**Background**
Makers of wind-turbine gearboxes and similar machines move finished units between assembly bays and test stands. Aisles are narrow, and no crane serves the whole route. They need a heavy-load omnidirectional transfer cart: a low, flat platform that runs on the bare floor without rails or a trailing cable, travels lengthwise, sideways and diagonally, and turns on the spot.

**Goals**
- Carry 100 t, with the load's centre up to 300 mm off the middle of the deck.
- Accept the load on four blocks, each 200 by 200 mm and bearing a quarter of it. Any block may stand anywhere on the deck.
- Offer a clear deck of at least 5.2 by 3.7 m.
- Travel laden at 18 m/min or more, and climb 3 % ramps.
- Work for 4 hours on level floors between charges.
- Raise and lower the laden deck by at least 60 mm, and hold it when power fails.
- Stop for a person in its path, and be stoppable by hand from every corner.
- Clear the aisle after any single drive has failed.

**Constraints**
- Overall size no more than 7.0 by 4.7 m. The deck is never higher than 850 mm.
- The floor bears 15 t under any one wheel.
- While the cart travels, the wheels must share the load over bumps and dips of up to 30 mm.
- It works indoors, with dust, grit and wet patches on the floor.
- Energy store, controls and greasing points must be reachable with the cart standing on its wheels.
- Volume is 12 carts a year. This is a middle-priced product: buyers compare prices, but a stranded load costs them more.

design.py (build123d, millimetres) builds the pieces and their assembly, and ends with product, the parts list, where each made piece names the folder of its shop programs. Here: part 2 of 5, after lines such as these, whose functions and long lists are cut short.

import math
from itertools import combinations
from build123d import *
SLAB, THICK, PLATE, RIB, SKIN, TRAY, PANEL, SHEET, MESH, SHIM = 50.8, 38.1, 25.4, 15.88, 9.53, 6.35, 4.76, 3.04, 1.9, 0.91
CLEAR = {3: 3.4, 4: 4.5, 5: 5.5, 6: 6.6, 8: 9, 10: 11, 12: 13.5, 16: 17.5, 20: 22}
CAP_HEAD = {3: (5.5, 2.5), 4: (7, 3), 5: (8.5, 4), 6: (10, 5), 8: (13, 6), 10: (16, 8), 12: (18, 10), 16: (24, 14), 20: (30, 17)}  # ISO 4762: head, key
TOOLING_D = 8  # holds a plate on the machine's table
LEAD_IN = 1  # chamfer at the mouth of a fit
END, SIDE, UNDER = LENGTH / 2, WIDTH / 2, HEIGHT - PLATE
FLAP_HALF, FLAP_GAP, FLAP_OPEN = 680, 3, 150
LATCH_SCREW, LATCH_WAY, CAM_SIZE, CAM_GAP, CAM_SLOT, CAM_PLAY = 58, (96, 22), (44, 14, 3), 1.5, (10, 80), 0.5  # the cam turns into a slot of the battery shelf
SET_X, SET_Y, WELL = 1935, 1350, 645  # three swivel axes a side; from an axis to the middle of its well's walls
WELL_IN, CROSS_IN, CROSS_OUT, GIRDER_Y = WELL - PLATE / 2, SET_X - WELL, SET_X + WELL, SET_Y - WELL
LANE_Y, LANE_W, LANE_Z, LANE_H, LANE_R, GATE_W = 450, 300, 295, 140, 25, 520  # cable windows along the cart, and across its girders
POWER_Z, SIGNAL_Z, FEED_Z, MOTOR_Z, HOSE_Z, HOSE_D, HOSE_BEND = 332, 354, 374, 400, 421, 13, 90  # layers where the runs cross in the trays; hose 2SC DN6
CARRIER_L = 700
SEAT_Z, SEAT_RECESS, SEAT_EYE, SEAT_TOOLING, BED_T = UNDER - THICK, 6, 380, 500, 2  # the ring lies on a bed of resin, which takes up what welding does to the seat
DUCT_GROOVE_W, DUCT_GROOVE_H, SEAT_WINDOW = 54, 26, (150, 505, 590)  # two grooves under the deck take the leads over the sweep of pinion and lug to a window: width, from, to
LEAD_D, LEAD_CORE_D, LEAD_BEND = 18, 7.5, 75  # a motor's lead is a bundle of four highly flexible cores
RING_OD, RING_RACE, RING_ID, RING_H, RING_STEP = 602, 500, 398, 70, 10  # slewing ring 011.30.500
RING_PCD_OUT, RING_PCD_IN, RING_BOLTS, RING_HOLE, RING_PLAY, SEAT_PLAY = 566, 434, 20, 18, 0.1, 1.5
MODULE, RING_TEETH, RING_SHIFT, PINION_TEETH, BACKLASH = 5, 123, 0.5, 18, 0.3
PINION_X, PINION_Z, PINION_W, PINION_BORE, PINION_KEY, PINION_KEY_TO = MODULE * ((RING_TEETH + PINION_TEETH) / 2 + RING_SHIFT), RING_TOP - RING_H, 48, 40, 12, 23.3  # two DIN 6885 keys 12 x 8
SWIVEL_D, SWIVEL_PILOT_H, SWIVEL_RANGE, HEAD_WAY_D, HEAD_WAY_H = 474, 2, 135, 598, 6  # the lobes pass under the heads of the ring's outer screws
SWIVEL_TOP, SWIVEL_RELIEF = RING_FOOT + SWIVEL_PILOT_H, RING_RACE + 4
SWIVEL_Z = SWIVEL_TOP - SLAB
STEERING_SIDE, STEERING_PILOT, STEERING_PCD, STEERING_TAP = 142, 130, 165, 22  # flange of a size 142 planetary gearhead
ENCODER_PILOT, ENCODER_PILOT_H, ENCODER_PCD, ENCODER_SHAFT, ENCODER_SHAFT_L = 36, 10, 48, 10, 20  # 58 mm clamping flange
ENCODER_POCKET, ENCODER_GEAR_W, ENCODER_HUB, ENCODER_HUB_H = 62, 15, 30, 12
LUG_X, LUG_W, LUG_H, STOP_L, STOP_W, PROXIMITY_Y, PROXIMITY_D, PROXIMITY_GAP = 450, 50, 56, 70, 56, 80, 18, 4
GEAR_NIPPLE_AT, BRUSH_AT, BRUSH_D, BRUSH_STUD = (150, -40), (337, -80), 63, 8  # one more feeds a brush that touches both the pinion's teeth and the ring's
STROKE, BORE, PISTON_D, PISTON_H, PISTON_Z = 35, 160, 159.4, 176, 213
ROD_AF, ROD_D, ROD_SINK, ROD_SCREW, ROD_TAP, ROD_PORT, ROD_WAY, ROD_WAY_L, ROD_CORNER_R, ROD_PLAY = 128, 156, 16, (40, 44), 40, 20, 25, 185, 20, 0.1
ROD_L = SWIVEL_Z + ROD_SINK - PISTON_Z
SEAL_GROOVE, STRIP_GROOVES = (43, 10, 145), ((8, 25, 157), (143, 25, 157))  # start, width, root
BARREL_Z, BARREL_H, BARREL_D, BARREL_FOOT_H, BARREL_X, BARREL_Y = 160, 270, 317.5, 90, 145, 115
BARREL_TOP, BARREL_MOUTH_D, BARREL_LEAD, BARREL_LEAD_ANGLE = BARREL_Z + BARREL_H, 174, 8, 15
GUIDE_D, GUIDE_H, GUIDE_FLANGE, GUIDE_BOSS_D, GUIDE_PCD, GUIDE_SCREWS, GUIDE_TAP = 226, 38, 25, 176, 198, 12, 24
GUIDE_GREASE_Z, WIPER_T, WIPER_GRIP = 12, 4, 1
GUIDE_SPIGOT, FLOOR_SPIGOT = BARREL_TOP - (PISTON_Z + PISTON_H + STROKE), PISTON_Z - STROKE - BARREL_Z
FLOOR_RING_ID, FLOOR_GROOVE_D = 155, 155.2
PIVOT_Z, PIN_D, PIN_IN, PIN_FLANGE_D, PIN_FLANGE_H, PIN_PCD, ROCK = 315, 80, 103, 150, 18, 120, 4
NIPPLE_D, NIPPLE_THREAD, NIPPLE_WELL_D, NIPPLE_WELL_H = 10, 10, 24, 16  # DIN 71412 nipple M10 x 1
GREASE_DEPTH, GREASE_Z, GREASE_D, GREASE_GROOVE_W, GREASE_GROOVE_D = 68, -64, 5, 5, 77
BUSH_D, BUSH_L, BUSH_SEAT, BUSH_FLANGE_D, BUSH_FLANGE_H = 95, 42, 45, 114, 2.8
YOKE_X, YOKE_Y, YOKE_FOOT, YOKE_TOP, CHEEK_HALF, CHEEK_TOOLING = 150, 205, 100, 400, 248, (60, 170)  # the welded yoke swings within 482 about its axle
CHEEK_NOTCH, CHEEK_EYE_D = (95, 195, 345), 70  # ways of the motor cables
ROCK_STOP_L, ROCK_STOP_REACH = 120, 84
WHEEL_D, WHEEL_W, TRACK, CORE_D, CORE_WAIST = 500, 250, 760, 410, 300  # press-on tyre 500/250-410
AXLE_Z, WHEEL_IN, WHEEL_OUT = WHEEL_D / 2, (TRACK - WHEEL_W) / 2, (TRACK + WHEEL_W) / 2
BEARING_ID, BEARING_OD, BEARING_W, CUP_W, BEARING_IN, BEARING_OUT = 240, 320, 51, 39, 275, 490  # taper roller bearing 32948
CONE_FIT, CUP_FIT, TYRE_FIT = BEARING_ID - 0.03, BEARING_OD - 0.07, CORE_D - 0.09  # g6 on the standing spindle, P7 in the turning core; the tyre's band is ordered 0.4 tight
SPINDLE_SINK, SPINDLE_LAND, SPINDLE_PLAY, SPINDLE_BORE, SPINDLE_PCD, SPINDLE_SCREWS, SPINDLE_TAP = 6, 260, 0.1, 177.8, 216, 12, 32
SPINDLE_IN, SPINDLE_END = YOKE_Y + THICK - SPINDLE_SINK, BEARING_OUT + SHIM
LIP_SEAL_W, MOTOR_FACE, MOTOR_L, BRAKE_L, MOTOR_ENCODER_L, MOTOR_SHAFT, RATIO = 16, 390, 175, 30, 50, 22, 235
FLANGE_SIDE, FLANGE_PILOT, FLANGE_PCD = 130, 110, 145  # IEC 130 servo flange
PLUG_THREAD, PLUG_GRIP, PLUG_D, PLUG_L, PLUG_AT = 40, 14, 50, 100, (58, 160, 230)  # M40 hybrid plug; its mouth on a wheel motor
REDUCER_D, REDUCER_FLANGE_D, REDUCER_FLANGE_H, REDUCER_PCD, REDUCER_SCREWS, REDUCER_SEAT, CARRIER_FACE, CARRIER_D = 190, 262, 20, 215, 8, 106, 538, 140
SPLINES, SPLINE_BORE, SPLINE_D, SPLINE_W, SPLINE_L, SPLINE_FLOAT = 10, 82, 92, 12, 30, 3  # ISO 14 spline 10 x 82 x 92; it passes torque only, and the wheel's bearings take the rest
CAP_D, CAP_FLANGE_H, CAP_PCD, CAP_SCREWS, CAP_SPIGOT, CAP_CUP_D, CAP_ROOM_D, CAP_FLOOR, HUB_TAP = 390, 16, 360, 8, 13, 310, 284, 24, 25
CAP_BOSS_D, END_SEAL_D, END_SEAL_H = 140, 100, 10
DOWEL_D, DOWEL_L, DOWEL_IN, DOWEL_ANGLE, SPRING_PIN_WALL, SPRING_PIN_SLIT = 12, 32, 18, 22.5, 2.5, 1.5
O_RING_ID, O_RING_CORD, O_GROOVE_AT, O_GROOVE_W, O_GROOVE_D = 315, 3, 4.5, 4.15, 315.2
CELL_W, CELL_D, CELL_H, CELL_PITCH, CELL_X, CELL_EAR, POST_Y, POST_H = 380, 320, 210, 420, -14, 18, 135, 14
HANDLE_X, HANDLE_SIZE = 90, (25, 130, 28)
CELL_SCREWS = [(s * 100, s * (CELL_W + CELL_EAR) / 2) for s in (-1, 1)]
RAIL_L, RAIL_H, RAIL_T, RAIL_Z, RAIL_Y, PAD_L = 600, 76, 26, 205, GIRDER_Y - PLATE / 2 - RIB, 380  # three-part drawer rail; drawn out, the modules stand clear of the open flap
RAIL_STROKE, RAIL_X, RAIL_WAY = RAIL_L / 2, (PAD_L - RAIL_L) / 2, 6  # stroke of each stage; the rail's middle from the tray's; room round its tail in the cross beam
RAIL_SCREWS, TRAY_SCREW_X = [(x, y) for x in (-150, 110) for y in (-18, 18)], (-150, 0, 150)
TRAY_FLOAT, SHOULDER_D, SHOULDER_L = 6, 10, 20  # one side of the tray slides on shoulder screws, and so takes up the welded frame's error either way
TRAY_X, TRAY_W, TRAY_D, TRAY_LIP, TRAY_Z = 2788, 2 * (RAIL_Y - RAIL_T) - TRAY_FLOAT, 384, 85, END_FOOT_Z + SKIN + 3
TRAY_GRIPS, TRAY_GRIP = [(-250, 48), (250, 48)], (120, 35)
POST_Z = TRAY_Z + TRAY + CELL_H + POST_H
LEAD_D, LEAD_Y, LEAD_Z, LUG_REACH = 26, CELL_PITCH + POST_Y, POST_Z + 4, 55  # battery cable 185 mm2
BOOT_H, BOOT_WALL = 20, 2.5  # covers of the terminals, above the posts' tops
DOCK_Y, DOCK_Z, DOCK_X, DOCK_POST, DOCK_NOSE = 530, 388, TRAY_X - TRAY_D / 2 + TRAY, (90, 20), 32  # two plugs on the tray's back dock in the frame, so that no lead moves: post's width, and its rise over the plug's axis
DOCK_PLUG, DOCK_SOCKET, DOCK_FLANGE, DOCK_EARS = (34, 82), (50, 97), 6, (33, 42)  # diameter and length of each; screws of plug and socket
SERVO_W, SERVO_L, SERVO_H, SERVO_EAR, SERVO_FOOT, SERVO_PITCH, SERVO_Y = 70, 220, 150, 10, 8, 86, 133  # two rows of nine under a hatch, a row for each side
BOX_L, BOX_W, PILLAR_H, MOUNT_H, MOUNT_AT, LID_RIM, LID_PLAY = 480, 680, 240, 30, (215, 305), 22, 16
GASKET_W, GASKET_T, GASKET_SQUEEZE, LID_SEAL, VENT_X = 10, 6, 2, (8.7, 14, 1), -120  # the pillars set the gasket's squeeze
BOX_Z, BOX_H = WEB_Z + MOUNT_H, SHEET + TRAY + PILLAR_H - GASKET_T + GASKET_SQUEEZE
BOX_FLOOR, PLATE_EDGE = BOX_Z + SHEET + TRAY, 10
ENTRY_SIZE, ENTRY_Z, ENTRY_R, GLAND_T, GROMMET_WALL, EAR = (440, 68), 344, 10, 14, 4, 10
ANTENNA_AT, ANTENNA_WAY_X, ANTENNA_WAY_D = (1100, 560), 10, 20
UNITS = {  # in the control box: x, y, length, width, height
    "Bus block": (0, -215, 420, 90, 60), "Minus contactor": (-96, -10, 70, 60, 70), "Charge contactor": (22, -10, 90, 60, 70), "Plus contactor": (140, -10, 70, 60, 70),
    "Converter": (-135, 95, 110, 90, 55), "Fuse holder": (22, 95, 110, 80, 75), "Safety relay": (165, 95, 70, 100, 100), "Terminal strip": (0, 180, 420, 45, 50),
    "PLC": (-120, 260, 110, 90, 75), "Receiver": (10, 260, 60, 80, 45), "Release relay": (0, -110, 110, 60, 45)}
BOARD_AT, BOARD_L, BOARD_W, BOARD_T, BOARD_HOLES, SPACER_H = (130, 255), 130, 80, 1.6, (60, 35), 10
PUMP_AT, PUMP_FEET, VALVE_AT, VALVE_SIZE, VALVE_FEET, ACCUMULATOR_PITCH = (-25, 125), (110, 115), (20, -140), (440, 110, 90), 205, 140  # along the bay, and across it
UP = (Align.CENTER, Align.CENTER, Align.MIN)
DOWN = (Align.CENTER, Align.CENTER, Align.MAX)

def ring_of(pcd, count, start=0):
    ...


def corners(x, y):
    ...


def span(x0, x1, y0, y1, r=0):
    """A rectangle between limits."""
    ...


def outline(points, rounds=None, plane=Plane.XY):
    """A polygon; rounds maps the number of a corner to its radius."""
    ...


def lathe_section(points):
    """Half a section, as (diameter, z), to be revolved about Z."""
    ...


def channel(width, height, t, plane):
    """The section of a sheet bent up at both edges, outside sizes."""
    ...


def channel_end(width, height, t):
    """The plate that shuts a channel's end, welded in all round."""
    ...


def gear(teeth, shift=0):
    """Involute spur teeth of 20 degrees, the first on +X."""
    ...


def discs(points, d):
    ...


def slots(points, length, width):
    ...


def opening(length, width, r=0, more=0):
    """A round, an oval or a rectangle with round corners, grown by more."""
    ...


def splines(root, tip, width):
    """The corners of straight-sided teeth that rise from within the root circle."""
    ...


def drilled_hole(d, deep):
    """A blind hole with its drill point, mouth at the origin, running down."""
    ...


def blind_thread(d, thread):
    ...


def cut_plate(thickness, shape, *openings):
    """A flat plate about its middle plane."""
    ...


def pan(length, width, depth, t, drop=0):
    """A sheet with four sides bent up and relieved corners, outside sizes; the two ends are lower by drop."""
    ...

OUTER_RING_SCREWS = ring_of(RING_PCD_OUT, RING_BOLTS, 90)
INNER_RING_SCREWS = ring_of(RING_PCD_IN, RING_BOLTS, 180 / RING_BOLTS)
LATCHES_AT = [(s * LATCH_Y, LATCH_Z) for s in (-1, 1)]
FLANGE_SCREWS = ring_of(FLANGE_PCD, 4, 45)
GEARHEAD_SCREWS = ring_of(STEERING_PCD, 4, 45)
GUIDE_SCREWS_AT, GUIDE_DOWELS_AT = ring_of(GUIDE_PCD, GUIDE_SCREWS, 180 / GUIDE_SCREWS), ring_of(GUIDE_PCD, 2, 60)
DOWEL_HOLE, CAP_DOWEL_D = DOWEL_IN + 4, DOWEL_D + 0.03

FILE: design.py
def make_cylinder_barrel():
    """Bored and ground right through; the piston's seal goes in over the long chamfer."""
    mouth, flare = BARREL_H - GUIDE_SPIGOT, 2 * BARREL_LEAD * math.tan(math.radians(BARREL_LEAD_ANGLE))
    with BuildPart() as p:
        revolve(lathe_section([(BORE + 2, 0), (GUIDE_D - 2, 0), (GUIDE_D, 1), (GUIDE_D, BARREL_FOOT_H), (BARREL_D, BARREL_FOOT_H), (BARREL_D, BARREL_H), (BARREL_MOUTH_D + 1, BARREL_H), (BARREL_MOUTH_D, BARREL_H - 0.5),
                               (BARREL_MOUTH_D, mouth), (BORE + flare, mouth), (BORE, mouth - BARREL_LEAD), (BORE, 3)]), Axis.Z)
        Box(2 * BARREL_X, 2 * BARREL_Y, BARREL_H, align=UP, mode=Mode.INTERSECT)
        with Locations(*[Location((s * BARREL_X, 0, PIVOT_Z - BARREL_Z), (0, s * 90, 0)) for s in (-1, 1)]):  # seats of the trunnion bushes
            Hole(BUSH_D / 2, BUSH_SEAT)
        chamfer([w.edge() for s in (0, -1) for w in p.faces().filter_by(Plane.YZ).sort_by(Axis.X)[s].inner_wires()], LEAD_IN)
        with Locations(*[(x, y, BARREL_H) for x, y in GUIDE_SCREWS_AT], *[Location((x, y, 0), (180, 0, 0)) for x, y in GUIDE_SCREWS_AT]):
            add(blind_thread(12, GUIDE_TAP), mode=Mode.SUBTRACT)
        with Locations(*[(x, y, BARREL_H) for x, y in GUIDE_DOWELS_AT]):
            add(drilled_hole(DOWEL_D, DOWEL_HOLE), mode=Mode.SUBTRACT)
    return p.part


FLOOR_SPIGOT_D, GUIDE_SPIGOT_D = BORE - 0.06, BARREL_MOUTH_D - 0.06
GUIDE_PORTS = [Rot(0, 0, 90 * k) * Location((GUIDE_D / 2, 0, GUIDE_GREASE_Z), (0, 90, 0)) for k in range(4)]


def make_barrel_floor():
    """Its flange's face on Z = 0."""
    groove = FLOOR_SPIGOT - O_GROOVE_AT
    with BuildPart() as p:
        revolve(lathe_section([(0, -GUIDE_FLANGE), (GUIDE_D - 2, -GUIDE_FLANGE), (GUIDE_D, 1 - GUIDE_FLANGE), (GUIDE_D, 0), (FLOOR_SPIGOT_D, 0), (FLOOR_SPIGOT_D, groove - O_GROOVE_W), (FLOOR_GROOVE_D, groove - O_GROOVE_W),
                               (FLOOR_GROOVE_D, groove), (FLOOR_SPIGOT_D, groove), (FLOOR_SPIGOT_D, FLOOR_SPIGOT - 1), (FLOOR_SPIGOT_D - 2, FLOOR_SPIGOT), (0, FLOOR_SPIGOT)]), Axis.Z)
        with Locations(*GUIDE_SCREWS_AT):
            Hole(CLEAR[12] / 2)
    return p.part


def make_guide_cap():
    """Guides the rod's flats, and stops the piston against the pump's full pressure."""
    with BuildPart() as p:
        revolve(lathe_section([(0, -GUIDE_SPIGOT), (GUIDE_SPIGOT_D - 1, -GUIDE_SPIGOT), (GUIDE_SPIGOT_D, 0.5 - GUIDE_SPIGOT), (GUIDE_SPIGOT_D, 0), (GUIDE_D, 0), (GUIDE_D, GUIDE_FLANGE - 1),
                               (GUIDE_D - 2, GUIDE_FLANGE), (GUIDE_BOSS_D, GUIDE_FLANGE), (GUIDE_BOSS_D, GUIDE_H - 1), (GUIDE_BOSS_D - 2, GUIDE_H), (0, GUIDE_H)]), Axis.Z)
        with BuildSketch():
            RectangleRounded(ROD_AF + ROD_PLAY, ROD_AF + ROD_PLAY, ROD_CORNER_R)
        extrude(amount=GUIDE_H, both=True, mode=Mode.SUBTRACT)
        chamfer(p.faces().sort_by(Axis.Z)[0].inner_wires().edges(), LEAD_IN)
        for points, d in ((GUIDE_SCREWS_AT, CLEAR[12]), (GUIDE_DOWELS_AT, CAP_DOWEL_D)):
            with Locations(*points):
                Hole(d / 2)
        with Locations(*GUIDE_PORTS):  # grease ways to the rod's flats
            Cylinder((NIPPLE_D - 1) / 2, GUIDE_D / 2, align=DOWN, mode=Mode.SUBTRACT)
            Cylinder(NIPPLE_D / 2, NIPPLE_THREAD, align=DOWN, mode=Mode.SUBTRACT)
    return p.part


def make_rod_wiper():
    """Keeps grit out of the guide, and lets the dry room over the piston breathe."""
    with BuildPart() as p:
        with BuildSketch(mode=Mode.PRIVATE) as rod:
            Rectangle(ROD_AF - WIPER_GRIP, ROD_AF - WIPER_GRIP)
            Circle((ROD_D - WIPER_GRIP) / 2, mode=Mode.INTERSECT)
        add(cut_plate(WIPER_T, discs([(0, 0)], GUIDE_BOSS_D - 4), rod.sketch))
    return p.part


BUSH_FIT, BUSH_BORE, PIN_FIT = BUSH_D + 0.09, PIN_D + 0.2, PIN_D - 0.05  # H7/t6 in the barrel, which closes the bore as much; the pin is f7


def make_trunnion_bush():
    with BuildPart() as p:
        revolve(lathe_section([(BUSH_BORE, -BUSH_L), (BUSH_FIT - 2, -BUSH_L), (BUSH_FIT, 2 - BUSH_L), (BUSH_FIT, 0), (BUSH_FLANGE_D, 0), (BUSH_FLANGE_D, BUSH_FLANGE_H), (BUSH_BORE + 2, BUSH_FLANGE_H), (BUSH_BORE, BUSH_FLANGE_H - 1)]), Axis.Z)
    return p.part


def make_trunnion_shim():
    with BuildPart() as p:
        add(cut_plate(MESH, discs([(0, 0)], BUSH_FLANGE_D), discs([(0, 0)], PIN_D + 0.5)))  # picked to suit the welded yoke
    return p.part


PIN_L, PIN_ROOT, PIN_SCREWS = YOKE_X + THICK - PIN_IN, 0.6, ring_of(PIN_PCD, 4, 45)


def make_trunnion_pin():
    with BuildPart() as p:
        revolve(lathe_section([(0, -PIN_L), (PIN_FIT - 3, -PIN_L), (PIN_FIT, 3 - PIN_L), (PIN_FIT, -PIN_ROOT), (PIN_FIT + 2 * PIN_ROOT, 0), (PIN_FLANGE_D, 0),
                               (PIN_FLANGE_D, PIN_FLANGE_H - 1), (PIN_FLANGE_D - 2, PIN_FLANGE_H), (0, PIN_FLANGE_H)]), Axis.Z)
        with Locations(*PIN_SCREWS):
            Hole(CLEAR[12] / 2)
        with Locations((0, 0, PIN_FLANGE_H - NIPPLE_WELL_H)):  # grease way to a groove round the middle of the bush
            Cylinder(NIPPLE_WELL_D / 2, NIPPLE_WELL_H, align=UP, mode=Mode.SUBTRACT)
            add(drilled_hole(NIPPLE_D - 1, GREASE_DEPTH), mode=Mode.SUBTRACT)
            Cylinder(NIPPLE_D / 2, NIPPLE_THREAD, align=DOWN, mode=Mode.SUBTRACT)
        extrude(Plane.XZ * discs([(0, GREASE_Z)], GREASE_D), amount=PIN_D, both=True, mode=Mode.SUBTRACT)
        revolve(Plane.XZ * span(GREASE_GROOVE_D / 2, PIN_D / 2, GREASE_Z - GREASE_GROOVE_W / 2, GREASE_Z + GREASE_GROOVE_W / 2), Axis.Z, mode=Mode.SUBTRACT)
    return p.part


CHEEK_TOOLING_AT = [(s * CHEEK_TOOLING[0], z - PIVOT_Z) for s in (-1, 1) for z in (CHEEK_TOOLING[1], YOKE_TOP - 25)]


def cheek_blank():
    near, far, floor = CHEEK_NOTCH
    with BuildSketch(mode=Mode.PRIVATE) as s:
        add(span(-CHEEK_HALF, CHEEK_HALF, YOKE_FOOT - PIVOT_Z, YOKE_TOP - PIVOT_Z, 15))
        for side in (-1, 1):
            add(span(side * near, side * far, floor - PIVOT_Z, YOKE_TOP, 25), mode=Mode.SUBTRACT)
            add(discs([(side * PLUG_AT[1], PLUG_AT[2] - PIVOT_Z)], CHEEK_EYE_D), mode=Mode.SUBTRACT)
    return s.sketch


def make_yoke_cheek():
    """About the trunnion's axis."""
    with BuildPart() as p:
        extrude(cheek_blank(), amount=THICK / 2, both=True)
        with Locations((0, 0, THICK / 2)):
            CounterSinkHole(PIN_D / 2, PIN_D / 2 + LEAD_IN, THICK, 90)
        with Locations(*[(x, y, THICK / 2) for x, y in PIN_SCREWS]):
            add(blind_thread(12, HUB_TAP), mode=Mode.SUBTRACT)
        with Locations(*CHEEK_TOOLING_AT):
            Hole(TOOLING_D / 2)
    return p.part


SPINDLE_SCREWS_AT = ring_of(SPINDLE_PCD, SPINDLE_SCREWS, 180 / SPINDLE_SCREWS)


def yoke_side_blank():
    return span(-YOKE_X, YOKE_X, YOKE_FOOT - AXLE_Z, YOKE_TOP - AXLE_Z) - discs([(0, 0)], SPINDLE_BORE)


def make_yoke_side():
    """About the axle."""
    with BuildPart() as p:
        extrude(yoke_side_blank(), amount=THICK / 2, both=True)
        with Locations((0, 0, THICK / 2)):  # face and pilot of the spindle, turned in the welded yoke
            Cylinder((SPINDLE_LAND + SPINDLE_PLAY) / 2, SPINDLE_SINK, align=DOWN, mode=Mode.SUBTRACT)
        with Locations(*SPINDLE_SCREWS_AT):
            Hole(CLEAR[16] / 2)
    return p.part


def make_rocker_stop():
    with BuildPart() as p:
        extrude(span(-ROCK_STOP_L / 2, ROCK_STOP_L / 2, -ROCK_STOP_REACH, 0), amount=PLATE / 2, both=True)
    return p.part


SPINDLE_L, SPINDLE_SHOULDER = SPINDLE_END - SPINDLE_IN, BEARING_IN - SPINDLE_IN
REDUCER_SCREWS_AT, REDUCER_DOWELS_AT = ring_of(REDUCER_PCD, REDUCER_SCREWS, 180 / REDUCER_SCREWS), ring_of(REDUCER_PCD, 2)


def make_spindle():
    with BuildPart() as p:
        revolve(lathe_section([(SPINDLE_BORE, 0), (SPINDLE_LAND - 2, 0), (SPINDLE_LAND, 1), (SPINDLE_LAND, SPINDLE_SHOULDER - 2),
                               (SPINDLE_LAND - 2, SPINDLE_SHOULDER), (CONE_FIT, SPINDLE_SHOULDER), (CONE_FIT, SPINDLE_L - 1), (CONE_FIT - 2, SPINDLE_L), (REDUCER_D + 2, SPINDLE_L), (REDUCER_D, SPINDLE_L - 1),
                               (REDUCER_D, SPINDLE_L - REDUCER_SEAT), (SPINDLE_BORE, SPINDLE_L - REDUCER_SEAT)]), Axis.Z)
        with Locations(*[(x, y, SPINDLE_L) for x, y in REDUCER_SCREWS_AT]):
            add(blind_thread(12, HUB_TAP), mode=Mode.SUBTRACT)
        with Locations(*[(x, y, SPINDLE_L) for x, y in REDUCER_DOWELS_AT]):
            add(drilled_hole(DOWEL_D, DOWEL_HOLE), mode=Mode.SUBTRACT)
        with Locations(*[Location((x, y, 0), (180, 0, 0)) for x, y in SPINDLE_SCREWS_AT]):
            add(blind_thread(16, SPINDLE_TAP), mode=Mode.SUBTRACT)
    return p.part


def make_bearing_shim():
    with BuildPart() as p:
        add(cut_plate(SHIM, discs([(0, 0)], REDUCER_FLANGE_D), discs([(0, 0)], BEARING_ID + 0.4)))  # picked to set the bearings' preload
    return p.part


CORE_SEAT_IN, CORE_SEAT_OUT = BEARING_IN + BEARING_W - WHEEL_IN, WHEEL_OUT - BEARING_OUT + BEARING_W
CAP_SCREWS_AT, DOWELS_AT = ring_of(CAP_PCD, CAP_SCREWS), ring_of(CAP_PCD, 2, DOWEL_ANGLE)


def make_wheel_core():
    w = WHEEL_W
    with BuildPart() as p:
        revolve(lathe_section([(CUP_FIT + 2, 0), (CORE_D - 4, 0), (CORE_D, 2), (CORE_D, w - 2), (CORE_D - 4, w), (CUP_FIT + 2, w), (CUP_FIT, w - 2), (CUP_FIT, w - CORE_SEAT_OUT),
                               (CORE_WAIST, w - CORE_SEAT_OUT), (CORE_WAIST, CORE_SEAT_IN), (CUP_FIT, CORE_SEAT_IN), (CUP_FIT, 2)]), Axis.Z)
        with Locations(*[(x, y, w) for x, y in CAP_SCREWS_AT]):
            add(blind_thread(12, HUB_TAP), mode=Mode.SUBTRACT)
        with Locations(*[(x, y, w) for x, y in DOWELS_AT]):
            add(drilled_hole(DOWEL_D, DOWEL_HOLE), mode=Mode.SUBTRACT)
    return p.part


CAP_SPIGOT_D, CAP_ROOM = CUP_FIT - 0.13, CARRIER_FACE + SPLINE_FLOAT - WHEEL_OUT
CAP_H, CAP_TOP = CAP_ROOM + CAP_FLOOR, CAP_ROOM + SPLINE_L + END_SEAL_H


def make_hub_cap():
    """Its flange's face on Z = 0."""
    groove, ledge = O_GROOVE_AT - CAP_SPIGOT, CAP_TOP - END_SEAL_H
    with BuildPart() as p:
        revolve(lathe_section([(SPLINE_BORE + 2, CAP_ROOM), (CAP_ROOM_D, CAP_ROOM), (CAP_ROOM_D, -CAP_SPIGOT), (CAP_SPIGOT_D - 2, -CAP_SPIGOT), (CAP_SPIGOT_D, 1 - CAP_SPIGOT), (CAP_SPIGOT_D, groove), (O_GROOVE_D, groove),
                               (O_GROOVE_D, groove + O_GROOVE_W), (CAP_SPIGOT_D, groove + O_GROOVE_W), (CAP_SPIGOT_D, 0), (CAP_D, 0), (CAP_D, CAP_FLANGE_H - 1), (CAP_D - 2, CAP_FLANGE_H), (CAP_CUP_D, CAP_FLANGE_H),
                               (CAP_CUP_D, CAP_H - 10), (CAP_CUP_D - 20, CAP_H), (CAP_BOSS_D, CAP_H), (CAP_BOSS_D, CAP_TOP - 2), (CAP_BOSS_D - 4, CAP_TOP), (END_SEAL_D + 2, CAP_TOP), (END_SEAL_D, CAP_TOP - 1),
                               (END_SEAL_D, ledge), (SPLINE_BORE, ledge), (SPLINE_BORE, CAP_ROOM + 1)]), Axis.Z)
        extrude(outline(splines(SPLINE_BORE, SPLINE_D, SPLINE_W)), amount=CAP_TOP, dir=(0, 0, 1), mode=Mode.SUBTRACT)
        for points, d in ((CAP_SCREWS_AT, CLEAR[12]), (DOWELS_AT, CAP_DOWEL_D)):
            with Locations(*points):
                Hole(d / 2)
    return p.part


def make_steering_pinion():
    with BuildPart() as p:
        extrude(gear(PINION_TEETH), amount=PINION_W, dir=(0, 0, 1))
        Hole(PINION_BORE / 2)
        chamfer([e for e in p.edges().filter_by(GeomType.CIRCLE) if e.is_closed], LEAD_IN / 2)
        extrude(span(-PINION_KEY_TO, PINION_KEY_TO, -PINION_KEY / 2, PINION_KEY / 2), amount=PINION_W, mode=Mode.SUBTRACT)
    return p.part


SET_SCREW_Z = ENCODER_GEAR_W + ENCODER_HUB_H / 2


def make_encoder_pinion():
    with BuildPart() as p:
        extrude(gear(PINION_TEETH), amount=ENCODER_GEAR_W, dir=(0, 0, 1))
        Cylinder(ENCODER_HUB / 2, ENCODER_GEAR_W + ENCODER_HUB_H, align=UP)
        Hole(ENCODER_SHAFT / 2)
        chamfer(p.faces().sort_by(Axis.Z)[-1].outer_wire().edges(), LEAD_IN / 2)
        with BuildSketch(Plane.YZ):
            add(discs([(0, SET_SCREW_Z)], 5))
        extrude(amount=ENCODER_HUB, mode=Mode.SUBTRACT)
    return p.part


# ================================================================ carriers, trays and the control box
CELL_Y = (-CELL_PITCH, 0, CELL_PITCH)
TRAY_CELL_SCREWS = [(CELL_X + x, y + cell + TRAY_FLOAT / 2) for cell in CELL_Y for x, y in CELL_SCREWS]
TRAY_WALL_HOLES = {-1: CLEAR[8], 1: SHOULDER_D + 0.2}  # the fast side and the floating one
CAM_X = TRAY_X + TRAY_D / 2 + CAM_GAP + CAM_SIZE[2]  # the cam's outer face; its inner face bars the tray


def make_battery_shelf():
    root, half, tongue, keeper = CROSS_OUT + PLATE / 2, GIRDER_Y - PLATE / 2, FLAP_HALF - 10, CAM_X + CAM_PLAY
    with BuildPart() as p:  # the flap shuts against its tongue
        add(cut_plate(SKIN, outline([(root, -half), (END - SKIN, -half), (END - SKIN, -tongue), (END - PANEL, -tongue), (END - PANEL, tongue), (END - SKIN, tongue), (END - SKIN, half), (root, half)]),
                      *[span(keeper - CAM_SLOT[0], keeper, y - CAM_SLOT[1] / 2, y + CAM_SLOT[1] / 2, 3) for y, _ in LATCHES_AT]))
    return p.part


def make_rail_pad():
    with BuildPart() as p:
        extrude(span(-PAD_L / 2, PAD_L / 2, -RAIL_H / 2, RAIL_H / 2), amount=RIB / 2, both=True)
        with Locations(*RAIL_SCREWS):
            Hole(CLEAR[8] / 2)
    return p.part


def make_battery_tray():
    """The modules stand at its back, which leaves room for the fingers behind the grips."""
    with BuildPart() as p:
        add(pan(TRAY_D, TRAY_W, TRAY_LIP, TRAY))
        with BuildSketch(Plane.YZ):
            add(slots(TRAY_GRIPS, *TRAY_GRIP))
        extrude(amount=TRAY_D, mode=Mode.SUBTRACT)
        for side, d in TRAY_WALL_HOLES.items():
            with BuildSketch(Plane.XZ):
                add(discs([(x, RAIL_Z - TRAY_Z) for x in TRAY_SCREW_X], d))
            extrude(amount=TRAY_W, dir=(0, side, 0), mode=Mode.SUBTRACT)
        with Locations(*TRAY_CELL_SCREWS):
            Hole(6 / 2)
    return p.part


PLUG_SCREWS, DOCK_SCREWS = (ring_of(2 * ear, 2) for ear in DOCK_EARS)


def make_plug_post():
    """About the plug's axis; the plug lifts out of the notch with its lead."""
    width, rise = DOCK_POST
    with BuildPart() as p:
        add(cut_plate(TRAY, span(-width / 2, width / 2, TRAY_Z + TRAY_LIP / 3 - DOCK_Z, rise, 4), discs(PLUG_SCREWS, CLEAR[5]), Rot(0, 0, 90) * slots([(rise, 0)], 2 * rise + DOCK_NOSE + 1, DOCK_NOSE + 1)))
    return p.part


def make_dock_plate():
    """About the socket's axis; it is welded over a corner of the cross beam's window."""
    lap, d = 25, DOCK_SOCKET[0]
    with BuildPart() as p:
        add(cut_plate(SKIN, span(-DOCK_EARS[1] - 18, LANE_Y + LANE_W / 2 + lap - DOCK_Y, -d / 2 - 18, LANE_Z + LANE_H + lap - DOCK_Z, 5), discs([(0, 0)], d + 1)))
        with Locations(*DOCK_SCREWS):
            Hole(6 / 2)
    return p.part


LINK_ENDS = [(0, s * (CELL_PITCH / 2 - POST_Y)) for s in (-1, 1)]


def make_battery_link():
    with BuildPart() as p:
        add(cut_plate(PANEL, span(-20, 20, LINK_ENDS[0][1] - 20, LINK_ENDS[1][1] + 20, 8), discs(LINK_ENDS, CLEAR[10] + 1)))
    return p.part


PUMP_SCREWS = [(PUMP_AT[0] + x, PUMP_AT[1] + y) for x, y in corners(*PUMP_FEET)]
VALVE_SCREWS = [(VALVE_AT[0] + s * VALVE_FEET, VALVE_AT[1] - s * 40) for s in (-1, 1)]


def make_pump_carrier():
    """Its X along the bay."""
    with BuildPart() as p:
        extrude(opening(CARRIER_L, CROSS_IN - WELL, 10), amount=SKIN / 2, both=True)
        with Locations(*PUMP_SCREWS, *VALVE_SCREWS):
            Hole(8 / 2)
    return p.part


def make_box_carrier():
    with BuildPart() as p:
        extrude(opening(CROSS_IN - WELL, CARRIER_L, 10), amount=SKIN / 2, both=True)
        with Locations(*corners(*MOUNT_AT)):
            Hole(8 / 2)
    return p.part


SERVO_EARS = [(0, s * (SERVO_L / 2 + SERVO_EAR)) for s in (-1, 1)]
SERVO_SCREWS = [(k * SERVO_PITCH, s * SERVO_Y + y) for s in (-1, 1) for k in range(-4, 5) for _, y in SERVO_EARS]


def make_servo_carrier():
    """Spans between two cross beams, under the feet of both cable trays."""
    with BuildPart() as p:
        extrude(span(-WELL_IN, WELL_IN, -CARRIER_L / 2, CARRIER_L / 2), amount=SKIN / 2, both=True)
        with Locations(*SERVO_SCREWS):
            Hole(6 / 2)
    return p.part


UNIT_SCREWS = [(x + s * (length / 2 + EAR), y) for x, y, length, _, _ in UNITS.values() for s in (-1, 1)]
SPACERS_AT = [(BOARD_AT[0] + x, BOARD_AT[1] + y) for x, y in corners(*BOARD_HOLES)]


def make_control_box():
    """Floor and sides; front and back are welded in."""
    with BuildPart() as p:
        extrude(channel(BOX_L, BOX_H, SHEET, Plane.XZ), amount=BOX_W / 2, both=True)
        with Locations(*corners(*MOUNT_AT)):
            Hole(CLEAR[8] / 2)
    return p.part


def make_box_front():
    with BuildPart() as p:
        add(cut_plate(SHEET, channel_end(BOX_L, BOX_H, SHEET), Pos(0, ENTRY_Z - BOX_Z) * opening(*ENTRY_SIZE, ENTRY_R)))
    return p.part


VENT_AT = (VENT_X, ENTRY_Z - BOX_Z)


def make_box_back():
    with BuildPart() as p:
        add(cut_plate(SHEET, channel_end(BOX_L, BOX_H, SHEET), discs([(ANTENNA_WAY_X, ENTRY_Z - BOX_Z)], ANTENNA_WAY_D)))
        with Locations(VENT_AT):
            Hole(12 / 2)
    return p.part


def make_mounting_plate():
    x, y = BOX_L / 2 - PLATE_EDGE, BOX_W / 2 - PLATE_EDGE
    with BuildPart() as p:
        add(cut_plate(TRAY, span(-x, x, -y, y, 5), discs(corners(*MOUNT_AT), CLEAR[8])))
        for points, d in ((UNIT_SCREWS, 5), (SPACERS_AT, 3)):
            with Locations(*points):
                Hole(d / 2)
    return p.part


LID_L, LID_W = (size + 2 * SHEET + LID_PLAY for size in (BOX_L, BOX_W))


def make_box_lid():
    """Its top on Z = 0, its drip rims toward the box and outside the gasket; it comes off upward, through the hatch."""
    with BuildPart() as p:
        add(pan(LID_L, LID_W, LID_RIM, SHEET))
        with Locations(*corners(*MOUNT_AT)):
            Hole(CLEAR[8] / 2)
    return p.part


def make_output_board():
    with BuildPart() as p:
        extrude(span(-BOARD_L / 2, BOARD_L / 2, -BOARD_W / 2, BOARD_W / 2), amount=BOARD_T)
        with Locations(*corners(*BOARD_HOLES)):
            Hole(3.2 / 2)
    return p.part


# ================================================================ bought parts
def make_cap_screw(d, length):
    head, key = CAP_HEAD[d]
    with BuildPart() as p:
        Cylinder(head / 2, d, align=UP)
        Cylinder(d / 2, length, align=DOWN)
        with BuildSketch(Plane.XY.offset(d)):
            RegularPolygon(key / 2, 6, major_radius=False)
        extrude(amount=-0.55 * d, mode=Mode.SUBTRACT)
    return p.part


def make_hex_bolt(d, length, across, head):
    with BuildPart() as p:
        with BuildSketch():
            RegularPolygon(across / 2, 6, major_radius=False)
        extrude(amount=head)
        Cylinder(d / 2, length, align=DOWN)
    return p.part


def make_button_screw(length):
    with BuildPart() as p:
        revolve(lathe_section([(0, -length), (5, -length), (5, 0), (9.5, 0), (9.5, 0.4), (8.6, 1.1), (3.8, 2.75), (0, 2.75)]), Axis.Z)
        with BuildSketch(Plane.XY.offset(2.75)):
            RegularPolygon(3 / 2, 6, major_radius=False)
        extrude(amount=-1.6, mode=Mode.SUBTRACT)
    return p.part


def make_set_screw(d, length):
    with BuildPart() as p:
        Cylinder(d / 2, length, align=DOWN)
        with BuildSketch():
            RegularPolygon(d / 4, 6, major_radius=False)
        extrude(amount=-0.6 * d, mode=Mode.SUBTRACT)
    return p.part


SHOULDER_THREAD = 9


def make_shoulder_screw():
    """The end of its shoulder on Z = 0."""
    top = SHOULDER_L + 7
    with BuildPart() as p:
        revolve(lathe_section([(0, -SHOULDER_THREAD), (8, -SHOULDER_THREAD), (8, 0), (SHOULDER_D, 0), (SHOULDER_D, SHOULDER_L), (16, SHOULDER_L), (16, top), (0, top)]), Axis.Z)
        with BuildSketch(Plane.XY.offset(top)):
            RegularPolygon(5 / 2, 6, major_radius=False)
        extrude(amount=-4, mode=Mode.SUBTRACT)
    return p.part


def make_sleeve(bore, outside, length):
    """Washers, seals and strips of plain section."""
    with BuildPart() as p:
        Cylinder(outside / 2, length, align=UP)
        Hole(bore / 2)
    return p.part


def make_nut(d, across, height):
    with BuildPart() as p:
        with BuildSketch():
            RegularPolygon(across / 2, 6, major_radius=False)
        extrude(amount=height)
        Hole(d / 2)
    return p.part


def make_piston_seal():
    """A U-cup 160 x 145 x 9, its lips toward the oil; the groove's root stretches it by 2%."""
    root, free = SEAL_GROOVE[2], SEAL_GROOVE[2] - 3
    with BuildPart() as p:
        revolve(lathe_section([(free, 9), (free, 0.5), (root + 1, 0), ((root + BORE) / 2, 5.5), (BORE - 2, 0), (BORE + 1.8, 0.5), (BORE, 4), (BORE, 9)]), Axis.Z)
    return p.part


def make_dowel():
    with BuildPart() as p:
        Cylinder(DOWEL_D / 2, DOWEL_L, align=UP)
        chamfer(p.edges().filter_by(GeomType.CIRCLE), 1.2)
    return p.part


def make_spring_pin():
    """ISO 8752, as closed by its holes; its slit takes up their scatter."""
    with BuildPart() as p:
        Cylinder(DOWEL_D / 2, DOWEL_L, align=UP)
        chamfer(p.edges().filter_by(GeomType.CIRCLE), 1.2)
        Hole(DOWEL_D / 2 - SPRING_PIN_WALL)
        extrude(span(0, DOWEL_D, -SPRING_PIN_SLIT / 2, SPRING_PIN_SLIT / 2), amount=DOWEL_L, mode=Mode.SUBTRACT)
    return p.part


def make_grease_nipple():
    with BuildPart() as p:
        revolve(lathe_section([(0, -5.5), (NIPPLE_D, -5.5), (NIPPLE_D, 0), (5, 0), (5, 7.5), (6.5, 9), (6.5, 10.5), (4.5, 12.5), (0, 12.5)]), Axis.Z)
        with BuildSketch():
            RegularPolygon(11 / 2, 6, major_radius=False)
        extrude(amount=4)
    return p.part


LINE_UNION_H = 14


def make_line_union():
    with BuildPart() as p:
        revolve(lathe_section([(2, -5.5), (NIPPLE_D, -5.5), (NIPPLE_D, 0), (9, 0), (9, LINE_UNION_H), (2, LINE_UNION_H)]), Axis.Z)
        with BuildSketch():
            RegularPolygon(11 / 2, 6, major_radius=False)
            Circle(1, mode=Mode.SUBTRACT)
        extrude(amount=8)
    return p.part

def make_grease_brush():
    """Round, so that its thread may stop at any turn; its bristles are as the teeth bend them back, and free it is 75 across."""
    foot = PINION_Z - SWIVEL_TOP
    with BuildPart() as p:
        revolve(lathe_section([(0, -BRUSH_STUD), (NIPPLE_D, -BRUSH_STUD), (NIPPLE_D, 0), (12, 0), (12, foot), (BRUSH_D, foot), (BRUSH_D, foot + PINION_W), (0, foot + PINION_W)]), Axis.Z)
        with BuildSketch():
            RegularPolygon(14 / 2, 6, major_radius=False)
        extrude(amount=foot - 2)
    return p.part


def make_o_ring(bore):
    with BuildPart() as p:
        Torus((bore + O_RING_CORD) / 2, O_RING_CORD / 2)
    return p.part


def make_end_seal():
    with BuildPart() as p:
        revolve(lathe_section([(0, END_SEAL_H), (0, END_SEAL_H - 2), (END_SEAL_D - 5, END_SEAL_H - 2), (END_SEAL_D - 5, 0), (END_SEAL_D - 1, 0), (END_SEAL_D + 0.3, 1.5), (END_SEAL_D + 0.3, END_SEAL_H)]), Axis.Z)
    return p.part


def make_lip_seal():
    with BuildPart() as p:
        revolve(lathe_section([(BEARING_OD + 0.4, 0), (BEARING_OD + 0.4, LIP_SEAL_W), (BEARING_OD - 10, LIP_SEAL_W), (BEARING_OD - 10, 5), (SPINDLE_LAND + 12, 5), (SPINDLE_LAND + 8, 13), (SPINDLE_LAND - 2, 11), (SPINDLE_LAND + 4, 0)]), Axis.Z)
    return p.part


def make_ring_bed():
    """Spread in the recess; the ring is levelled in it on three shims, and its screws are tightened when it has cured."""
    with BuildPart() as p:
        Cylinder((RING_OD + SEAT_PLAY) / 2, BED_T, align=UP)
        Hole(RING_RACE / 2)
        with Locations(*OUTER_RING_SCREWS):
            Hole(RING_HOLE / 2)
    return p.part


def make_outer_race():
    with BuildPart() as p:
        extrude(gear(RING_TEETH, RING_SHIFT), amount=RING_H - RING_STEP, dir=(0, 0, 1))
        Cylinder((RING_OD - RING_PLAY) / 2, RING_H, align=UP)
        revolve(lathe_section([(0, 0), (RING_RACE + 0.1, 0), (RING_RACE + 0.1, 15), (RING_RACE + 30.1, 30), (RING_RACE + 0.1, 45), (RING_RACE + 0.1, RING_H), (0, RING_H)]), Axis.Z, mode=Mode.SUBTRACT)
        with Locations(*OUTER_RING_SCREWS):
            Hole(RING_HOLE / 2)
    return p.part


RING_PORT = Location((RING_ID / 2, 0, RING_H / 2), (0, -90, 0))  # its grease way opens into the bore


def make_inner_race():
    with BuildPart() as p:
        revolve(lathe_section([(RING_ID, 0), (RING_RACE, 0), (RING_RACE, RING_STEP + 15), (RING_RACE + 30, RING_STEP + 30), (RING_RACE, RING_STEP + 45), (RING_RACE, RING_H), (RING_ID, RING_H)]), Axis.Z)
        with Locations(*INNER_RING_SCREWS):
            Cylinder(16 / 2, 34, align=UP, mode=Mode.SUBTRACT)
        with Locations(RING_PORT):
            Cylinder(NIPPLE_D / 2, NIPPLE_THREAD, align=DOWN, mode=Mode.SUBTRACT)
            Cylinder(NIPPLE_D, 1, align=UP, mode=Mode.SUBTRACT)
    return p.part


RACE_SMALL, RACE_LARGE = 280, 296  # the rollers' track at the two faces


def make_bearing_cone():
    """With its rollers; the large end on Z = 0."""
    with BuildPart() as p:
        revolve(lathe_section([(BEARING_ID + 4, 0), (RACE_LARGE - 0.06, 0), (RACE_LARGE - 0.06, BEARING_W - CUP_W), (RACE_SMALL - 0.06, BEARING_W), (BEARING_ID + 4, BEARING_W), (BEARING_ID, BEARING_W - 2), (BEARING_ID, 2)]), Axis.Z)
    return p.part


def make_bearing_cup():
    with BuildPart() as p:
        revolve(lathe_section([(RACE_LARGE, BEARING_W - CUP_W), (BEARING_OD, BEARING_W - CUP_W), (BEARING_OD, BEARING_W - 2), (BEARING_OD - 4, BEARING_W), (RACE_SMALL, BEARING_W)]), Axis.Z)
    return p.part


def make_tyre():
    with BuildPart() as p:
        revolve(outline([(TYRE_FIT / 2, 0), (CORE_D / 2 + 10, 0), (WHEEL_D / 2, 8), (WHEEL_D / 2, WHEEL_W - 8), (CORE_D / 2 + 10, WHEEL_W), (TYRE_FIT / 2, WHEEL_W)], {2: 6, 3: 6}, Plane.XZ), Axis.Z)
    return p.part


def make_drive_motor():
    """The flange's face on Z = 0."""
    with BuildPart() as p:
        with BuildSketch():
            Rectangle(FLANGE_SIDE, FLANGE_SIDE)
            Circle(168 / 2, mode=Mode.INTERSECT)
        extrude(amount=-12)
        with BuildSketch():
            RegularPolygon(63, 8, major_radius=False, rotation=22.5)
        extrude(amount=-MOTOR_L)
        Cylinder((FLANGE_PILOT - 0.04) / 2, 4, align=UP)
        Hole(25.1 / 2)
        with Locations((0, 0, -20)):
            Cylinder(81 / 2, MOTOR_L - 35, align=DOWN, mode=Mode.SUBTRACT)
        with Locations(*FLANGE_SCREWS):
            Hole(CLEAR[8] / 2)
    return p.part


def make_drive_rotor():
    tail = -MOTOR_L - BRAKE_L - 2
    with BuildPart() as p:
        revolve(lathe_section([(0, tail), (25, tail), (25, 15.2 - MOTOR_L), (80, 15.2 - MOTOR_L), (80, -20.2), (25, -20.2), (25, 7), (MOTOR_SHAFT - 0.02, 7), (MOTOR_SHAFT - 0.02, 50), (0, 50)]), Axis.Z)
        with Locations((MOTOR_SHAFT / 2 - 0.5, 0, 12)):
            Box(6, 5.98, 34, align=UP)  # DIN 6885 key 6 x 6
    return p.part


def make_drive_brake():
    with BuildPart() as p:
        Cylinder(120 / 2, BRAKE_L, align=DOWN)
        chamfer(p.edges().filter_by(GeomType.CIRCLE).sort_by(Axis.Z)[0], 4)
        Hole(26 / 2)
    return p.part


MOTOR_SOCKET = Pos(-PLUG_AT[0], AXLE_Z - PLUG_AT[2], PLUG_AT[1] - (MOTOR_FACE - MOTOR_L - BRAKE_L)) * Rot(0, -90, 0)  # on the encoder's housing, with Z outward


def motor_socket(length):
    """A keyed M40 socket; its plug's mouth comes to Z = 0."""
    with BuildPart(mode=Mode.PRIVATE) as p:
        Cylinder(PLUG_THREAD / 2, PLUG_GRIP, align=UP)
        Box(42, 42, length, align=DOWN)
    return p.part


def make_drive_encoder():
    with BuildPart() as p:
        Cylinder(112 / 2, MOTOR_ENCODER_L, align=DOWN)
        add(MOTOR_SOCKET * motor_socket(30))
        Cylinder(26 / 2, 4, align=DOWN, mode=Mode.SUBTRACT)
    return p.part


def make_motor_plug():
    with BuildPart() as p:
        revolve(lathe_section([(0, PLUG_GRIP + 1), (PLUG_THREAD, PLUG_GRIP + 1), (PLUG_THREAD, 0), (PLUG_D, 0), (PLUG_D, 30), (42, 32), (42, PLUG_L - 20), (34, PLUG_L), (0, PLUG_L)]), Axis.Z)
    return p.part


REDUCER_FLANGE_Z, REDUCER_L = SPINDLE_END - MOTOR_FACE, CARRIER_FACE - MOTOR_FACE
SUN_D, PLANET_D, STAGE_Z, STAGE_W = 40, 56, 62, 42


def make_reducer_housing():
    """With the fixed ring gear; the motor's face on Z = 0."""
    z, top, ring = REDUCER_FLANGE_Z, REDUCER_L - 2, SUN_D + 2 * PLANET_D + 2
    with BuildPart() as p:
        revolve(lathe_section([(FLANGE_PILOT, 0), (REDUCER_D - 2, 0), (REDUCER_D - 0.06, 1), (REDUCER_D - 0.06, z), (REDUCER_FLANGE_D, z), (REDUCER_FLANGE_D, z + REDUCER_FLANGE_H), (176, z + REDUCER_FLANGE_H), (176, top),
                               (CARRIER_D + 0.1, top), (CARRIER_D + 0.1, 125), (ring, 125), (ring, STAGE_Z - 1), (SUN_D + 0.1, STAGE_Z - 1), (SUN_D + 0.1, 5), (FLANGE_PILOT, 5)]), Axis.Z)
        for points, d in ((REDUCER_SCREWS_AT, CLEAR[12]), (REDUCER_DOWELS_AT, DOWEL_D)):
            with Locations(*points):
                Hole(d / 2)
        with Locations(*FLANGE_SCREWS):
            Cylinder(8 / 2, 20, align=UP, mode=Mode.SUBTRACT)
    return p.part


def make_reducer_sun():
    with BuildPart() as p:
        revolve(lathe_section([(MOTOR_SHAFT, 7), (SUN_D, 7), (SUN_D, STAGE_Z + STAGE_W), (0, STAGE_Z + STAGE_W), (0, 54), (MOTOR_SHAFT, 54)]), Axis.Z)
        with Locations((MOTOR_SHAFT / 2 - 0.5, 0, 7)):
            Box(6.4, 6, 47, align=UP, mode=Mode.SUBTRACT)
    return p.part


def make_reducer_carrier():
    """With the three planets of the last stage."""
    web, shaft, tip = STAGE_Z + STAGE_W + 0.5, SPLINE_BORE - 0.1, REDUCER_L + SPLINE_L
    with BuildPart() as p:
        revolve(lathe_section([(0, web), (152, web), (152, 124.9), (CARRIER_D, 124.9), (CARRIER_D, REDUCER_L), (shaft, REDUCER_L), (shaft, tip - 1), (shaft - 2, tip), (0, tip)]), Axis.Z)
        extrude(outline(splines(shaft, SPLINE_D - 1, SPLINE_W - 0.08), plane=Plane.XY.offset(REDUCER_L)), amount=SPLINE_L - 1, dir=(0, 0, 1))
        with Locations(*[(x, y, STAGE_Z) for x, y in ring_of(SUN_D + PLANET_D + 1, 3, 90)]):
            Cylinder(PLANET_D / 2, STAGE_W + 1, align=UP)
    return p.part


STEERING_REDUCER_L, STEERING_MOTOR_L, STEERING_SHOULDER = 170, 200, PINION_Z - SWIVEL_Z
STEERING_TIP = STEERING_SHOULDER + PINION_W - 0.5


def make_steering_reducer():
    with BuildPart() as p:
        extrude(opening(STEERING_SIDE, STEERING_SIDE, 6), amount=-15)
        Cylinder((STEERING_PILOT - 0.05) / 2, SLAB - HEAD_WAY_H, align=UP)
        Cylinder(110 / 2, 55, align=UP)  # the neck, with the output bearing close under the pinion
        Cylinder((STEERING_SIDE - 2) / 2, STEERING_REDUCER_L, align=DOWN)
        Hole(50.1 / 2)
        with Locations((0, 0, -40)):
            Cylinder(100.1 / 2, 60.2, align=DOWN, mode=Mode.SUBTRACT)
        with Locations(*GEARHEAD_SCREWS):
            Hole(CLEAR[10] / 2)
    return p.part


STEERING_SOCKET = (0, 100, -110)


def make_steering_motor():
    x, y, z = STEERING_SOCKET
    with BuildPart() as p:
        extrude(opening(110, 110, 14), amount=-STEERING_MOTOR_L)
        Cylinder(50.1 / 2, STEERING_MOTOR_L - 50, align=DOWN, mode=Mode.SUBTRACT)
        add(Pos(x, y, z) * motor_socket(50))
        extrude(Plane.XY.offset(z - 10) * span(x - 21, x + 21, 50, y), amount=-40)
    return p.part


def make_steering_shaft():
    foot = 52 - STEERING_REDUCER_L - STEERING_MOTOR_L
    with BuildPart() as p:
        revolve(lathe_section([(0, foot), (50, foot), (50, -100.1), (100, -100.1), (100, -40.1), (50, -40.1), (50, STEERING_SHOULDER), (PINION_BORE - 0.02, STEERING_SHOULDER), (PINION_BORE - 0.02, STEERING_TIP),
                               (12, STEERING_TIP), (12, STEERING_TIP - 28), (0, STEERING_TIP - 28)]), Axis.Z)
        with Locations(*[(s * (PINION_KEY_TO - 4.3), 0, STEERING_SHOULDER + 2) for s in (-1, 1)]):
            Box(8, PINION_KEY - 0.02, PINION_W - 4, align=UP)
    return p.part


ENCODER_L, ENCODER_Z, ENCODER_HUB_Z = 62, SWIVEL_TOP - ENCODER_PILOT_H, ENCODER_PILOT_H + 1.5
ENCODER_GEAR_TOP = ENCODER_HUB_Z + ENCODER_HUB_H + ENCODER_GEAR_W


def make_swivel_encoder():
    with BuildPart() as p:
        Cylinder(58 / 2, ENCODER_L, align=DOWN)
        Cylinder((ENCODER_PILOT - 0.04) / 2, ENCODER_PILOT_H, align=UP)
        with Locations((0, 0, -30)):
            Cylinder((ENCODER_SHAFT + 0.05) / 2, 80, align=UP, mode=Mode.SUBTRACT)
            Cylinder(30.2 / 2, 5.2, align=UP, mode=Mode.SUBTRACT)
        with Locations(*ring_of(ENCODER_PCD, 3, 180)):
            Cylinder(4 / 2, 10, align=DOWN, mode=Mode.SUBTRACT)
    return p.part


def make_encoder_shaft():
    top = ENCODER_PILOT_H + ENCODER_SHAFT_L
    with BuildPart() as p:
        revolve(lathe_section([(0, -29.9), (30, -29.9), (30, -24.9), (ENCODER_SHAFT - 0.02, -24.9), (ENCODER_SHAFT - 0.02, top), (0, top)]), Axis.Z)
        with Locations((ENCODER_SHAFT / 2, 0, top)):
            Box(1, ENCODER_SHAFT, ENCODER_SHAFT_L - 2, align=DOWN, mode=Mode.SUBTRACT)  # flat for the set screw
    return p.part


PROXIMITY_L, PROXIMITY_TOP, STROKE_SENSOR_L, STROKE_SENSOR_Z = 100, SEAT_Z - THICK - PROXIMITY_GAP, 80, SWIVEL_Z - 8


def make_barrel_sensor(length):
    """M18 x 1, its face on Z = 0, with an M12 plug."""
    with BuildPart() as p:
        Cylinder(PROXIMITY_D / 2, length - 12, align=DOWN)
        Cylinder(12 / 2, length, align=DOWN)
    return p.part


GROOVE_FLOOR, BONDED_SEAL = UNDER - DUCT_GROOVE_H, (20.7, 28, 1.5)
PORT_Z = GROOVE_FLOOR + HOSE_D / 2  # the hose lies on the floor of the seat's groove
UNION_Z, UNION_D = PISTON_Z + ROD_L + BONDED_SEAL[2], 34
UNION_PORT = PORT_Z - UNION_Z


def make_rotary_union():
    """The hose leaves sideways."""
    with BuildPart() as p:
        Cylinder(ROD_PORT / 2, 14, align=DOWN)
        Cylinder(UNION_D / 2, UNION_PORT + 12, align=UP)
        with BuildSketch(Plane.XY.offset(62)):
            RegularPolygon(36 / 2, 6, major_radius=False)
        extrude(amount=14)
        with Locations((0, 0, UNION_PORT + 4)):
            Cylinder(8 / 2, UNION_PORT + 20, align=DOWN, mode=Mode.SUBTRACT)
        extrude(Plane.XZ * discs([(0, UNION_PORT)], 7), amount=-UNION_D, mode=Mode.SUBTRACT)
    return p.part


def make_servo_drive():
    """Its foot on Z = 0; feed and motor plug in at the +Y end, the links to its neighbours on top."""
    with BuildPart() as p:
        extrude(opening(SERVO_W, SERVO_L + 4 * SERVO_EAR, 5), amount=SERVO_FOOT)
        Box(SERVO_W, SERVO_L, SERVO_H, align=UP)
        with Locations(*[(SERVO_W / 2, y, SERVO_H) for y in range(-80, 81, 20)]):  # fins
            Box(20, 8, SERVO_H - 20, align=DOWN, mode=Mode.SUBTRACT)
        with Locations(*SERVO_EARS):
            Hole(CLEAR[6] / 2)
    return p.part


def make_battery_module():
    with BuildPart() as p:
        extrude(span(-CELL_D / 2, CELL_D / 2, -CELL_W / 2, CELL_W / 2, 10), amount=CELL_H)
        with Locations(*[(x, y - math.copysign(2, y)) for x, y in CELL_SCREWS]):
            Box(50, CELL_EAR + 4, 6, align=UP)
        with Locations(*CELL_SCREWS):
            Hole(CLEAR[6] / 2)
        with Locations(*[(s * HANDLE_X, 0, CELL_H) for s in (-1, 1)]):
            Box(*HANDLE_SIZE, align=UP)
            Box(HANDLE_SIZE[0], HANDLE_SIZE[1] - 16, HANDLE_SIZE[2] - 5, align=UP, mode=Mode.SUBTRACT)
        with Locations(*[(0, s * POST_Y, CELL_H) for s in (-1, 1)]):
            Cylinder(26 / 2, POST_H, align=UP)
            Cylinder(10 / 2, POST_H, align=UP, mode=Mode.SUBTRACT)
    return p.part


def make_main_fuse():
    with BuildPart() as p:
        add(cut_plate(PANEL, span(-14, 14, LINK_ENDS[0][1] - 14, LINK_ENDS[1][1] + 14, 4), discs(LINK_ENDS, CLEAR[10] + 1)))
        Cylinder(30 / 2, 36, rotation=(90, 0, 0))
    return p.part


def terminal_hood(x0, x1, half, screws):
    """Reaches down to the module's top, and grips the heads of the terminal screws; the posts' tops on Z = 0."""
    w = BOOT_WALL
    with BuildPart(mode=Mode.PRIVATE) as p:
        extrude(Plane.XY.offset(-POST_H) * span(x0 - w, x1 + w, -half - w, half + w, 4 + w), amount=POST_H + BOOT_H)
        extrude(Plane.XY.offset(-POST_H) * span(x0, x1, -half, half, 4), amount=POST_H + BOOT_H - w, mode=Mode.SUBTRACT)
        with Locations(*[(x, y, BOOT_H - w) for x, y in screws]):
            Cylinder(23 / 2, 10, align=DOWN)
            Cylinder(15.2 / 2, 10, align=DOWN, mode=Mode.SUBTRACT)
    return p.part


def make_link_cover():
    with BuildPart() as p:
        add(terminal_hood(-21, 21, LINK_ENDS[1][1] + 21, LINK_ENDS))
    return p.part


def make_lug_boot():
    with BuildPart() as p:
        add(terminal_hood(-18, LUG_REACH + 4, 18, [(0, 0)]))
        extrude(Plane.YZ.offset(LUG_REACH) * discs([(0, LEAD_Z - POST_Z)], LEAD_D), amount=10, mode=Mode.SUBTRACT)
    return p.part


def make_battery_plug():
    """Its flange's back on Z = 0; the nose behind it clamps the lead, and the pin lies deep in the shroud."""
    d, length = DOCK_PLUG
    with BuildPart() as p:
        extrude(opening(DOCK_POST[0] - 6, 2 * DOCK_POST[1], 5), amount=DOCK_FLANGE + 2)
        revolve(lathe_section([(0, -TRAY), (DOCK_NOSE, -TRAY), (DOCK_NOSE, 0), (d, 0), (d, length - 4), (d - 6, length), (22, length), (22, length - 6), (0, length - 6)]), Axis.Z)
        with Locations(*PLUG_SCREWS):
            Hole(5 / 2)
    return p.part


def make_battery_socket():
    """Its flange's back on Z = 0, its funnel toward the plug."""
    (d, length), bore = DOCK_SOCKET, DOCK_PLUG[0] + 0.4
    with BuildPart() as p:
        extrude(opening(2 * DOCK_EARS[1] + 20, d + 6, 8), amount=DOCK_FLANGE)
        Cylinder(d / 2, length, align=DOWN)
        with Locations((0, 0, DOCK_FLANGE)):
            CounterSinkHole(bore / 2, bore / 2 + 5, 62, 60)
        with Locations(*DOCK_SCREWS):
            Hole(CLEAR[6] / 2)
    return p.part


def make_cable_lug():
    with BuildPart() as p:
        extrude(span(-17, 25, -17, 17, 8), amount=PANEL)
        with BuildSketch(Plane.YZ.offset(20)):
            add(discs([(0, LEAD_Z - POST_Z)], LEAD_D))
        extrude(amount=LUG_REACH - 20)
        Hole(CLEAR[10] / 2)
    return p.part


RAIL_WEB, RAIL_PIN_X, RAIL_PIN_D, BALL_D = 9, 25 - RAIL_L / 2, 8, 5
FIXED_RAIL_HOLES, TRAY_RAIL_HOLES = [(x - RAIL_X, y) for x, y in RAIL_SCREWS], [(x - RAIL_X, 0) for x in TRAY_SCREW_X]
MIDDLE_RAIL, TRAY_RAIL = (60, 9.5, 14.5, 23), (40, 15)  # height, back, web and edge; height and back


def ball_rows(height, depth, d):
    return Plane.YZ * discs([(s * height / 2, depth) for s in (-1, 1)], d)


def stop_slot(depth):
    return Plane.XY.offset(depth) * slots([(RAIL_PIN_X + RAIL_STROKE / 2, 0)], RAIL_STROKE + RAIL_PIN_D + 0.04, RAIL_PIN_D + 0.04)


def make_fixed_rail():
    """Its back on Z = 0; it draws out along +X."""
    with BuildPart() as p:
        Box(RAIL_L, RAIL_H, 2 * RAIL_WEB, align=UP)
        with Locations((0, 0, RAIL_WEB)):
            Box(RAIL_L, MIDDLE_RAIL[0], RAIL_WEB, align=UP, mode=Mode.SUBTRACT)
        extrude(ball_rows(MIDDLE_RAIL[0], 14, BALL_D), amount=RAIL_L / 2, both=True)
        extrude(stop_slot(RAIL_WEB), amount=-4.5, mode=Mode.SUBTRACT)
        with Locations(*FIXED_RAIL_HOLES):
            Hole(8 / 2)
    return p.part


def make_middle_rail():
    height, back, web, edge = MIDDLE_RAIL
    with BuildPart() as p:
        extrude(Plane.YZ * span(0.05 - height / 2, height / 2 - 0.05, back, edge), amount=RAIL_L / 2, both=True)
        extrude(Plane.YZ * span(-TRAY_RAIL[0] / 2, TRAY_RAIL[0] / 2, web, edge), amount=RAIL_L / 2, both=True, mode=Mode.SUBTRACT)
        extrude(ball_rows(height, 14, BALL_D + 0.1), amount=RAIL_L / 2, both=True, mode=Mode.SUBTRACT)
        extrude(ball_rows(TRAY_RAIL[0], 19.5, BALL_D), amount=RAIL_L / 2, both=True)
        extrude(stop_slot(web), amount=-3.5, mode=Mode.SUBTRACT)
        extrude(Plane.XY.offset(back) * discs([(RAIL_PIN_X, 0)], RAIL_PIN_D), amount=-4.5)
    return p.part


def make_tray_rail():
    height, back = TRAY_RAIL
    with BuildPart() as p:
        extrude(Plane.YZ * span(0.05 - height / 2, height / 2 - 0.05, back, RAIL_T), amount=RAIL_L / 2, both=True)
        extrude(ball_rows(height, 19.5, BALL_D + 0.1), amount=RAIL_L / 2, both=True, mode=Mode.SUBTRACT)
        extrude(Plane.XY.offset(back) * discs([(RAIL_PIN_X, 0)], RAIL_PIN_D), amount=-3.5)
        with Locations(*TRAY_RAIL_HOLES):
            Hole(8 / 2)
    return p.part
